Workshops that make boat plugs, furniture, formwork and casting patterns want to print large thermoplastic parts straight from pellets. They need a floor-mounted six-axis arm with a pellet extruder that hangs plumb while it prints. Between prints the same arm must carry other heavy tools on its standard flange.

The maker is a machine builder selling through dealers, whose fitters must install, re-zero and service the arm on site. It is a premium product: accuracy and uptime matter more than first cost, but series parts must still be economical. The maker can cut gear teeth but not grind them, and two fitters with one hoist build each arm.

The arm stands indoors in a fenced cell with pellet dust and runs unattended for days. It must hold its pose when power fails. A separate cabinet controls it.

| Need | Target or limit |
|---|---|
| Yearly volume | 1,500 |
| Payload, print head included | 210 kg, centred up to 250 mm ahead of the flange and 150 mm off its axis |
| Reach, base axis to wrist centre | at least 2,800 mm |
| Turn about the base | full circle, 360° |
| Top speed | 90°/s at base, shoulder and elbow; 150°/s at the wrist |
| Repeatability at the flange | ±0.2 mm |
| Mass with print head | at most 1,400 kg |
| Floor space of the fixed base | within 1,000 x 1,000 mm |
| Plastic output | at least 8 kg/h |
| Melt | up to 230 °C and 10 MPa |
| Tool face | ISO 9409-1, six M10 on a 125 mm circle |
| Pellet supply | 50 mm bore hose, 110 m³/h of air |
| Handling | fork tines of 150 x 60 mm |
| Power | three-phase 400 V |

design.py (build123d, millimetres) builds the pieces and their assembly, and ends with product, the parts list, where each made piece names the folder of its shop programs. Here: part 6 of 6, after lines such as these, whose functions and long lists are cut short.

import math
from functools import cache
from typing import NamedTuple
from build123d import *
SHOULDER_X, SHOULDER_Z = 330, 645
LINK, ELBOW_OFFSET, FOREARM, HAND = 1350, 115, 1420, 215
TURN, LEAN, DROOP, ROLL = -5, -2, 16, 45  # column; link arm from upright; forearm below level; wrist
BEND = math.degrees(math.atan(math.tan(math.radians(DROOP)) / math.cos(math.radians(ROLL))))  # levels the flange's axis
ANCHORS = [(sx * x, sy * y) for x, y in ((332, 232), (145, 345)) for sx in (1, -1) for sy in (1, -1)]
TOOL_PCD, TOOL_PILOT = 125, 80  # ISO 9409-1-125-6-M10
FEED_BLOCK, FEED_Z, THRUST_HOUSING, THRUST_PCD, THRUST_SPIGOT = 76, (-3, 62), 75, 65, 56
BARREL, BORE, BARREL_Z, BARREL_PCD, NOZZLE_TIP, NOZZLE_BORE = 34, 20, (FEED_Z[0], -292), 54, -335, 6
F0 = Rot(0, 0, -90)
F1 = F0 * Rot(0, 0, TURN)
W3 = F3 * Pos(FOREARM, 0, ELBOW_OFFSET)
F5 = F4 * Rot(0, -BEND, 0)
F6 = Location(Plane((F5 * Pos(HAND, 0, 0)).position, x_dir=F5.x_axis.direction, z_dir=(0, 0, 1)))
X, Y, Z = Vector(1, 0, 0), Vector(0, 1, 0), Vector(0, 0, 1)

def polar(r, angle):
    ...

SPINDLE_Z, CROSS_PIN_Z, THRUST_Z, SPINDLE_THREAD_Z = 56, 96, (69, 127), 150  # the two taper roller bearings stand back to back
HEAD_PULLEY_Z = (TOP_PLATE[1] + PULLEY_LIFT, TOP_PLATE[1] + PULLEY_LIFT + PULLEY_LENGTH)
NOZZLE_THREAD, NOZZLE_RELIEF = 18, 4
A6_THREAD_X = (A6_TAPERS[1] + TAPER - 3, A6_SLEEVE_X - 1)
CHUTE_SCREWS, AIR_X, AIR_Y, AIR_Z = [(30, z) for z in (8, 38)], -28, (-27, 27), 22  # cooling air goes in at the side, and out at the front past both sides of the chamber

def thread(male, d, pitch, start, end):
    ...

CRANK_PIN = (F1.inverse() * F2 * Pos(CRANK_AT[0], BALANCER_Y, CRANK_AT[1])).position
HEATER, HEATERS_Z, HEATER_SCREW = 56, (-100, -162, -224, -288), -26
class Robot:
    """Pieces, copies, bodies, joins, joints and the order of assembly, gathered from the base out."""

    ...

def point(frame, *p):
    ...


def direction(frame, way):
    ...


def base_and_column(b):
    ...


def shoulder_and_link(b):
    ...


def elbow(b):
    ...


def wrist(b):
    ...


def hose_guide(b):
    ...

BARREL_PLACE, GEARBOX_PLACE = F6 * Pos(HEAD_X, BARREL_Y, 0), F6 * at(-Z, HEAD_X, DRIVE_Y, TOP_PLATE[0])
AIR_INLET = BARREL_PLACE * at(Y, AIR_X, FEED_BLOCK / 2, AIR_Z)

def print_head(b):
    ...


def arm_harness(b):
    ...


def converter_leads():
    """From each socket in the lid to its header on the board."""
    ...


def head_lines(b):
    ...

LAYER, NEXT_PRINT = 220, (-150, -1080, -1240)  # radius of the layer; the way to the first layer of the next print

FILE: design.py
def joint_angles(shift):
    """The six axes that move the level head by a shift."""
    centre = W3.position + Vector(shift)
    turn = math.degrees(math.atan2(centre.X, -centre.Y))
    out, up, forearm = math.hypot(centre.X, centre.Y) - SHOULDER_X, centre.Z - SHOULDER_Z, math.hypot(FOREARM, ELBOW_OFFSET)
    span = math.hypot(out, up)
    lean = math.degrees(math.atan2(out, up) - math.acos((LINK ** 2 + span ** 2 - forearm ** 2) / (2 * LINK * span)))
    elbow_up, elbow_out = polar(LINK, lean)
    droop = math.degrees(math.atan2(elbow_up - up, out - elbow_out) + math.atan2(ELBOW_OFFSET, FOREARM))
    ahead = Vector(direction((F0 * Rot(0, 0, turn) * Rot(0, droop, 0)).inverse() * F6, X))
    roll, bend = math.degrees(math.atan2(ahead.Y, ahead.Z)), math.degrees(math.acos(ahead.X))
    tilt = lambda frame: math.degrees(math.atan2(frame.y_axis.direction.Z, frame.z_axis.direction.Z))
    a6 = tilt(F5) - tilt(Rot(0, droop, 0) * Rot(-roll, 0, 0) * Rot(0, -bend, 0))
    return {f"A{k + 1}": round(angle, 1) for k, angle in enumerate((turn - TURN, lean - LEAN, droop - lean - DROOP + LEAN, ROLL - roll, bend - BEND, a6))}


def show():
    layer = [(x - LAYER, y, 0) for x, y in (polar(LAYER, 45 * k) for k in range(1, 9))]
    return [*({"move": {**joint_angles(shift), "screw": 180 * (k + 1)}, "seconds": 0.4, "steady": True} for k, shift in enumerate(layer)),
            *({"move": joint_angles(Vector(NEXT_PRINT) * share), "seconds": 0.9, "steady": True} for share in (1 / 3, 2 / 3, 1))]


if __name__ == "__main__":
    robot = Robot()
    order = [step for stage in (base_and_column, shoulder_and_link, elbow, wrist, hose_guide, print_head) for step in stage(robot)]
    copies = robot.copies
    assembly = Compound(children=[
        *copies("Base"),  # Base
        *copies("A1 wheel"),  # A1 wheel
        *copies("Column"),  # Column
        *copies("Cable tube"),  # Cable tube
        *copies("Trailing stop"),  # Trailing stop
        *copies("Stop buffer"),  # Stop buffer
        *copies("Connector plate"),  # Connector plate
        *copies("Left fork frame"),  # Left fork frame
        *copies("Right fork frame"),  # Right fork frame
        *copies("A1 pinion"),  # A1 pinion
        *copies("Converter bracket"),  # Converter bracket
        *copies("Converter box"),  # Converter box
        *copies("Converter board"),  # Converter board
        *copies("Converter gasket"),  # Converter gasket
        *copies("Converter lid"),  # Converter lid
        *copies("Link arm"),  # Link arm
        *copies("Foot cover"),  # Foot cover
        *copies("Conduit holder"),  # Conduit holder
        *copies("Harness grommet"),  # Harness grommet
        *copies("Balancer pin"),  # Balancer pin
        *copies("Forearm"),  # Forearm
        *copies("Top cover"),  # Top cover
        *copies("Swivel housing"),  # Swivel housing
        *copies("A6 input shaft"),  # A6 input shaft
        *copies("A6 cartridge"),  # A6 cartridge
        *copies("Flange shim"),  # Flange shim
        *copies("Tool flange"),  # Tool flange
        *copies("Wrist body"),  # Wrist body
        *copies("A6 cross shaft"),  # A6 cross shaft
        *copies("Side hub"),  # Side hub
        *copies("Near cartridge"),  # Near cartridge
        *copies("A5 cross shaft"),  # A5 cross shaft
        *copies("Far cartridge"),  # Far cartridge
        *copies("A5 cap"),  # A5 cap
        *copies("A5 tube"),  # A5 tube
        *copies("A6 shaft"),  # A6 shaft
        *copies("A5 bridge"),  # A5 bridge
        *copies("Near cover"),  # Near cover
        *copies("Far cover"),  # Far cover
        *copies("Wrist housing"),  # Wrist housing
        *copies("Bearing plate"),  # Bearing plate
        *copies("A4 pinion shaft"),  # A4 pinion shaft
        *copies("A5 pinion shaft"),  # A5 pinion shaft
        *copies("A6 pinion shaft"),  # A6 pinion shaft
        *copies("Right shell"),  # Right shell
        *copies("Left shell"),  # Left shell
        *copies("Guide nose"),  # Guide nose
        *copies("Return spring"),  # Return spring
        *copies("Guide tube"),  # Guide tube
        *copies("Guide clamp"),  # Guide clamp
        *copies("Tube runner"),  # Tube runner
        *copies("Nose runner"),  # Nose runner
        *copies("Conduit runner"),  # Conduit runner
        *copies("Guide rail"),  # Guide rail
        *copies("Elbow bracket"),  # Elbow bracket
        *copies("Cup bracket"),  # Cup bracket
        *copies("Hose cup"),  # Hose cup
        *copies("Centring ring"),  # Centring ring
        *copies("Mount plate"),  # Mount plate
        *copies("Spindle"),  # Spindle
        *copies("Extruder screw"),  # Extruder screw
        *copies("Thrust housing"),  # Thrust housing
        *copies("Feed block"),  # Feed block
        *copies("Throat liner"),  # Throat liner
        *copies("Barrel"),  # Barrel
        *copies("Receiver"),  # Receiver
        *copies("Filter pad"),  # Filter pad
        *copies("Top plate"),  # Top plate
        *copies("Nozzle"),  # Nozzle
        *copies("Cable stay"),  # Cable stay
        *copies("Belt guard"),  # Belt guard
        *copies("Chute"),  # Chute
        *copies("Vent shutter"),  # Vent shutter
        *copies("Receiver lid"),  # Receiver lid
        *copies("A1 reducer case"),  # A1 reducer case
        *copies("A1 reducer carrier"),  # A1 reducer carrier
        *copies("A1 reducer input"),  # A1 reducer input
        *copies("A1 output seal"),  # A1 output seal
        *copies("A1 main bearing"),  # A1 main bearing
        *copies("A1 cycloid disc"),  # A1 cycloid disc
        *copies("A1 crankshaft"),  # A1 crankshaft
        *copies("Dowel 10x20"),  # Dowel 10x20
        *copies("Diamond pin"),  # Diamond pin
        *copies("Tube seal"),  # Tube seal
        *copies("O-ring"),  # O-ring
        *copies("Washer M6"),  # Washer M6
        *copies("Oil plug M18"),  # Oil plug M18
        *copies("Stop rod"),  # Stop rod
        *copies("Motor socket"),  # Motor socket
        *copies("Data socket"),  # Data socket
        *copies("Earth lug"),  # Earth lug
        *copies("Anchor"),  # Anchor
        *copies("Anchor washer"),  # Anchor washer
        *copies("Anchor nut"),  # Anchor nut
        *copies("Main motor housing"),  # Main motor housing
        *copies("Main motor rotor"),  # Main motor rotor
        *copies("Main motor stator"),  # Main motor stator
        *copies("Main motor brake"),  # Main motor brake
        *copies("Main motor resolver"),  # Main motor resolver
        *copies("Main motor bearing"),  # Main motor bearing
        *copies("Key 10x8x36"),  # Key 10x8x36
        *copies("Power plug M40"),  # Power plug M40
        *copies("Signal plug M23"),  # Signal plug M23
        *copies("Board spacer"),  # Board spacer
        *copies("Signal socket M12"),  # Signal socket M12
        *copies("Bus socket M12"),  # Bus socket M12
        *copies("Socket nut"),  # Socket nut
        *copies("Signal plug M12"),  # Signal plug M12
        *copies("Bus plug M12"),  # Bus plug M12
        *copies("A2 reducer case"),  # A2 reducer case
        *copies("A2 reducer carrier"),  # A2 reducer carrier
        *copies("A2 reducer input"),  # A2 reducer input
        *copies("A2 output seal"),  # A2 output seal
        *copies("A2 main bearing"),  # A2 main bearing
        *copies("A2 cycloid disc"),  # A2 cycloid disc
        *copies("A2 crankshaft"),  # A2 crankshaft
        *copies("A2 input seal"),  # A2 input seal
        *copies("Buffer"),  # Buffer
        *copies("Washer M8"),  # Washer M8
        *copies("Balancer cylinder"),  # Balancer cylinder
        *copies("Balancer rod"),  # Balancer rod
        *copies("Accumulator"),  # Accumulator
        *copies("Pressure gauge"),  # Pressure gauge
        *copies("Eye outer ring"),  # Eye outer ring
        *copies("Eye inner ring"),  # Eye inner ring
        *copies("Harness clamp"),  # Harness clamp
        *copies("A3 reducer case"),  # A3 reducer case
        *copies("A3 reducer carrier"),  # A3 reducer carrier
        *copies("A3 reducer input"),  # A3 reducer input
        *copies("A3 output seal"),  # A3 output seal
        *copies("A3 main bearing"),  # A3 main bearing
        *copies("A3 cycloid disc"),  # A3 cycloid disc
        *copies("A3 crankshaft"),  # A3 crankshaft
        *copies("A3 input seal"),  # A3 input seal
        *copies("Oil plug M14"),  # Oil plug M14
        *copies("A6 reducer case"),  # A6 reducer case
        *copies("A6 reducer carrier"),  # A6 reducer carrier
        *copies("A6 reducer input"),  # A6 reducer input
        *copies("A6 output seal"),  # A6 output seal
        *copies("A6 main bearing"),  # A6 main bearing
        *copies("A6 cycloid disc"),  # A6 cycloid disc
        *copies("A6 crankshaft"),  # A6 crankshaft
        *copies("Small bevel gear"),  # Small bevel gear
        *copies("Key 5x5x16"),  # Key 5x5x16
        *copies("Bearing 32004 outer"),  # Bearing 32004 outer
        *copies("Bearing 32004 inner"),  # Bearing 32004 inner
        *copies("Long cone spacer"),  # Long cone spacer
        *copies("Shaft nut"),  # Shaft nut
        *copies("Key 6x6x22"),  # Key 6x6x22
        *copies("A6 input seal"),  # A6 input seal
        *copies("Cartridge O-ring"),  # Cartridge O-ring
        *copies("A5 reducer case"),  # A5 reducer case
        *copies("A5 reducer carrier"),  # A5 reducer carrier
        *copies("A5 reducer input"),  # A5 reducer input
        *copies("A5 output seal"),  # A5 output seal
        *copies("A5 main bearing"),  # A5 main bearing
        *copies("A5 cycloid disc"),  # A5 cycloid disc
        *copies("A5 crankshaft"),  # A5 crankshaft
        *copies("Short cone spacer"),  # Short cone spacer
        *copies("Cross shaft seal"),  # Cross shaft seal
        *copies("Large bevel gear"),  # Large bevel gear
        *copies("Key 10x6x16"),  # Key 10x6x16
        *copies("Bearing 61818 outer"),  # Bearing 61818 outer
        *copies("Bearing 61818 inner"),  # Bearing 61818 inner
        *copies("A5 input seal"),  # A5 input seal
        *copies("Stop pad"),  # Stop pad
        *copies("Lug shim"),  # Lug shim
        *copies("Bearing 6004 outer"),  # Bearing 6004 outer
        *copies("Bearing 6004 inner"),  # Bearing 6004 inner
        *copies("A4 reducer case"),  # A4 reducer case
        *copies("A4 reducer carrier"),  # A4 reducer carrier
        *copies("A4 reducer input"),  # A4 reducer input
        *copies("A4 output seal"),  # A4 output seal
        *copies("A4 main bearing"),  # A4 main bearing
        *copies("A4 cycloid disc"),  # A4 cycloid disc
        *copies("A4 crankshaft"),  # A4 crankshaft
        *copies("A4 centre seal"),  # A4 centre seal
        *copies("Needle bearing"),  # Needle bearing
        *copies("Bearing 6007 outer"),  # Bearing 6007 outer
        *copies("Bearing 6007 inner"),  # Bearing 6007 inner
        *copies("Tube shim"),  # Tube shim
        *copies("Shaft shim"),  # Shaft shim
        *copies("Thrust bearing"),  # Thrust bearing
        *copies("A4 wheel"),  # A4 wheel
        *copies("A5 wheel"),  # A5 wheel
        *copies("A6 wheel"),  # A6 wheel
        *copies("Wrist pulley with flanges"),  # Wrist pulley with flanges
        *copies("Key 6x6x16"),  # Key 6x6x16
        *copies("Grease ring"),  # Grease ring
        *copies("End washer"),  # End washer
        *copies("Wrist pulley"),  # Wrist pulley
        *copies("Wrist belt"),  # Wrist belt
        *copies("Roller hub"),  # Roller hub
        *copies("Roller rim"),  # Roller rim
        *copies("A4 input seal"),  # A4 input seal
        *copies("A4 pinion"),  # A4 pinion
        *copies("Key 8x7x16"),  # Key 8x7x16
        *copies("Coupling hub"),  # Coupling hub
        *copies("Coupling spider"),  # Coupling spider
        *copies("Drive tube"),  # Drive tube
        *copies("Wrist motor housing"),  # Wrist motor housing
        *copies("Wrist motor rotor"),  # Wrist motor rotor
        *copies("Wrist motor stator"),  # Wrist motor stator
        *copies("Wrist motor brake"),  # Wrist motor brake
        *copies("Wrist motor resolver"),  # Wrist motor resolver
        *copies("Wrist motor bearing"),  # Wrist motor bearing
        *copies("Power plug M23"),  # Power plug M23
        *copies("Signal plug M17"),  # Signal plug M17
        *copies("A5 pinion"),  # A5 pinion
        *copies("A6 pinion"),  # A6 pinion
        *copies("Wheel spacer"),  # Wheel spacer
        *copies("Thrust washer"),  # Thrust washer
        *copies("Wheel washer"),  # Wheel washer
        *copies("Bearing 6201 outer"),  # Bearing 6201 outer
        *copies("Bearing 6201 inner"),  # Bearing 6201 inner
        *copies("Conduit"),  # Conduit
        *copies("Large protector"),  # Large protector
        *copies("Small protector"),  # Small protector
        *copies("Hose tie 750"),  # Hose tie 750
        *copies("Hose tie 710"),  # Hose tie 710
        *copies("Hose tie 540"),  # Hose tie 540
        *copies("Lock nut M6"),  # Lock nut M6
        *copies("Junction box"),  # Junction box
        *copies("Conduit gland"),  # Conduit gland
        *copies("Cross pin 6x24"),  # Cross pin 6x24
        *copies("Bearing 32005 outer"),  # Bearing 32005 outer
        *copies("Bearing 32005 inner"),  # Bearing 32005 inner
        *copies("Lower spindle seal"),  # Lower spindle seal
        *copies("Upper spindle seal"),  # Upper spindle seal
        *copies("Band heater"),  # Band heater
        *copies("Gearbox case"),  # Gearbox case
        *copies("Gearbox output"),  # Gearbox output
        *copies("Gearbox input"),  # Gearbox input
        *copies("Screw motor housing"),  # Screw motor housing
        *copies("Screw motor rotor"),  # Screw motor rotor
        *copies("Screw motor stator"),  # Screw motor stator
        *copies("Screw motor brake"),  # Screw motor brake
        *copies("Screw motor resolver"),  # Screw motor resolver

        *copies("Screw motor bearing"),  # Screw motor bearing
        *copies("Head pulley with flanges"),  # Head pulley with flanges
        *copies("Head pulley"),  # Head pulley
        *copies("Head belt"),  # Head belt
        *copies("Filter cartridge"),  # Filter cartridge
        *copies("Hose cuff"),  # Hose cuff
        *copies("Seal sleeve"),  # Seal sleeve
        *copies("Spindle nut"),  # Spindle nut
        *copies("Air fitting"),  # Air fitting
        *copies("Power plug M17"),  # Power plug M17
        *copies("Roller spacer"),  # Roller spacer
        *copies("Level sensor"),  # Level sensor
        *copies("Sensor nut"),  # Sensor nut
        *copies("Hose clamp"),  # Hose clamp
        *copies("Screw M3x10"),  # Screw M3x10
        *copies("Screw M4x8"),  # Screw M4x8
        *copies("Screw M4x12"),  # Screw M4x12
        *copies("Screw M4x14"),  # Screw M4x14
        *copies("Screw M4x20"),  # Screw M4x20
        *copies("Screw M5x10"),  # Screw M5x10
        *copies("Screw M5x12"),  # Screw M5x12
        *copies("Screw M5x14"),  # Screw M5x14
        *copies("Screw M5x22"),  # Screw M5x22
        *copies("Screw M5x30"),  # Screw M5x30
        *copies("Screw M5x55"),  # Screw M5x55
        *copies("Screw M5x110"),  # Screw M5x110
        *copies("Screw M6x10"),  # Screw M6x10
        *copies("Screw M6x12"),  # Screw M6x12
        *copies("Screw M6x14"),  # Screw M6x14
        *copies("Screw M6x16"),  # Screw M6x16
        *copies("Screw M6x20"),  # Screw M6x20
        *copies("Screw M6x25"),  # Screw M6x25
        *copies("Screw M6x40"),  # Screw M6x40
        *copies("Screw M6x45"),  # Screw M6x45
        *copies("Screw M8x16"),  # Screw M8x16
        *copies("Screw M8x25"),  # Screw M8x25
        *copies("Screw M8x30"),  # Screw M8x30
        *copies("Screw M8x35"),  # Screw M8x35
        *copies("Screw M8x180"),  # Screw M8x180
        *copies("Screw M10x22"),  # Screw M10x22
        *copies("Screw M10x25"),  # Screw M10x25
        *copies("Screw M10x60"),  # Screw M10x60
        *copies("Screw M12x25"),  # Screw M12x25
        *copies("Screw M12x35"),  # Screw M12x35
        *copies("Screw M12x45"),  # Screw M12x45
        *copies("Screw M12x50"),  # Screw M12x50
        *copies("Screw M12x55"),  # Screw M12x55
        *copies("Screw M12x75"),  # Screw M12x75
        *copies("Screw M16x30"),  # Screw M16x30
        *copies("Screw M16x50"),  # Screw M16x50
        *copies("Screw M16x55"),  # Screw M16x55
        *copies("Set screw M5x6"),  # Set screw M5x6
        *copies("Tapping screw 4.2x13"),  # Tapping screw 4.2x13
        *copies("Tapping screw 4.2x16"),  # Tapping screw 4.2x16
        *copies("Tapping screw 4.8x32"),  # Tapping screw 4.8x32
    ])

    robot.pieces["Barrel"]["threads"] = [thread(False, 24, 1.5, (0, 0, BARREL_Z[1] + NOZZLE_RELIEF), (0, 0, BARREL_Z[1] + NOZZLE_THREAD))]
    robot.pieces["Nozzle"]["threads"] = [thread(True, 24, 1.5, (0, 0, BARREL_Z[1] + NOZZLE_THREAD - 2), (0, 0, BARREL_Z[1] + 3))]
    robot.pieces["A6 input shaft"]["threads"] = [thread(True, 20, 1, (0, 0, A6_THREAD_X[1]), (0, 0, A6_THREAD_X[0] + 1.5))]
    robot.pieces["Spindle"]["threads"] = [thread(True, 24, 1.5, (0, 0, HEAD_PULLEY_Z[0]), (0, 0, SPINDLE_THREAD_Z + 2.5))]
    product = {
        "name": "Six-axis arm with pellet extruder",
        "yearly": 1500,  # the arm is a series product
        "pieces": robot.pieces,
        "bodies": robot.bodies,
        "joins": robot.joins,
        "joints": robot.joints,
        "couples": robot.couples,
        "followers": robot.followers,
        "loops": [{"between": ["balancer rod", "link arm"], "at": point(F1, *CRANK_PIN), "axis": direction(F1, Y)}],
        "drives": robot.drives,
        "tools": [{"on": "Tool flange-1", "at": point(F6, 0, 0, 0), "payload_kg": 210}],
        # 3 x 400 V from six axis drivers in the controller (A1 to A3 64 A peak, A4 to A6 20 A), each with its 24 V 1.5 A brake output: the motor socket, one cable a motor.
        # 24 V 0.12 A and data: the data socket to the converter board. Its switching regulators give 12 V 0.15 A to six bridges, one for each resolver, and 5 V 0.1 A to converters and controller.
        # It reads the six resolvers and motor temperature sensors, one cable each, and keeps each axis's zero, which is found once with a gauge pin in the joint's zero holes.
        # The head's own cabinet, by the two conduits on the link arm: 3 x 400 V 12 A peak and a 24 V 1 A brake output to the screw motor's power plug, and inputs for its resolver and temperature sensor on its signal plug;
        # 230 V 7 A to four band heaters with thermocouples and cut-outs, 24 V 20 mA to the level sensor, 0.5 bar cooling air through the feed block. The stop button is on the controller and cuts all drivers and brake outputs.
        # Earth: a lug on the base, one each on feed block and barrel with a wire to the junction box, and a core in each motor and heater cable. The board has a fuse of its own; the cabinets fuse the rest.
        "cables": arm_harness(robot) + head_lines(robot) + converter_leads(),
        # Cap screws are class 12.9 and go in with thread locker; flanges are closed with sealant, and the wrist's gears run in semi-fluid grease. Each reducer is filled
        # with oil by its upper plug to four fifths, which leaves room for it to swell, and drained by the lower one. Oil, grease and sealant are not drawn
        "order": order,
        # The two dowel holes go through the bearing plate and are reamed with the wrist housing; the pair is marked and stays together
        "tolerances": {"together": [["Bearing plate", "Wrist housing"]]},
        "stands": False,
        "mounted": ["Base-1", *[f"Anchor-{k + 1}" for k in range(len(ANCHORS))]],
        "show": show(),
        "spec": {"grams": 1187000,
                 "volts": 400, "hot": {f"Band heater-{k + 1}": 260 for k in range(len(HEATERS_Z))}, "mates": [["Tool flange-1", f"PCD {TOOL_PCD}"]],
                 "flows": [{"of": "air", "bar": 0.5, "in": point(AIR_INLET, 0, 0, 12), "out": point(BARREL_PLACE, FEED_BLOCK / 2 - 3, y, AIR_Z), "bore": 4} for y in AIR_Y]},
    }
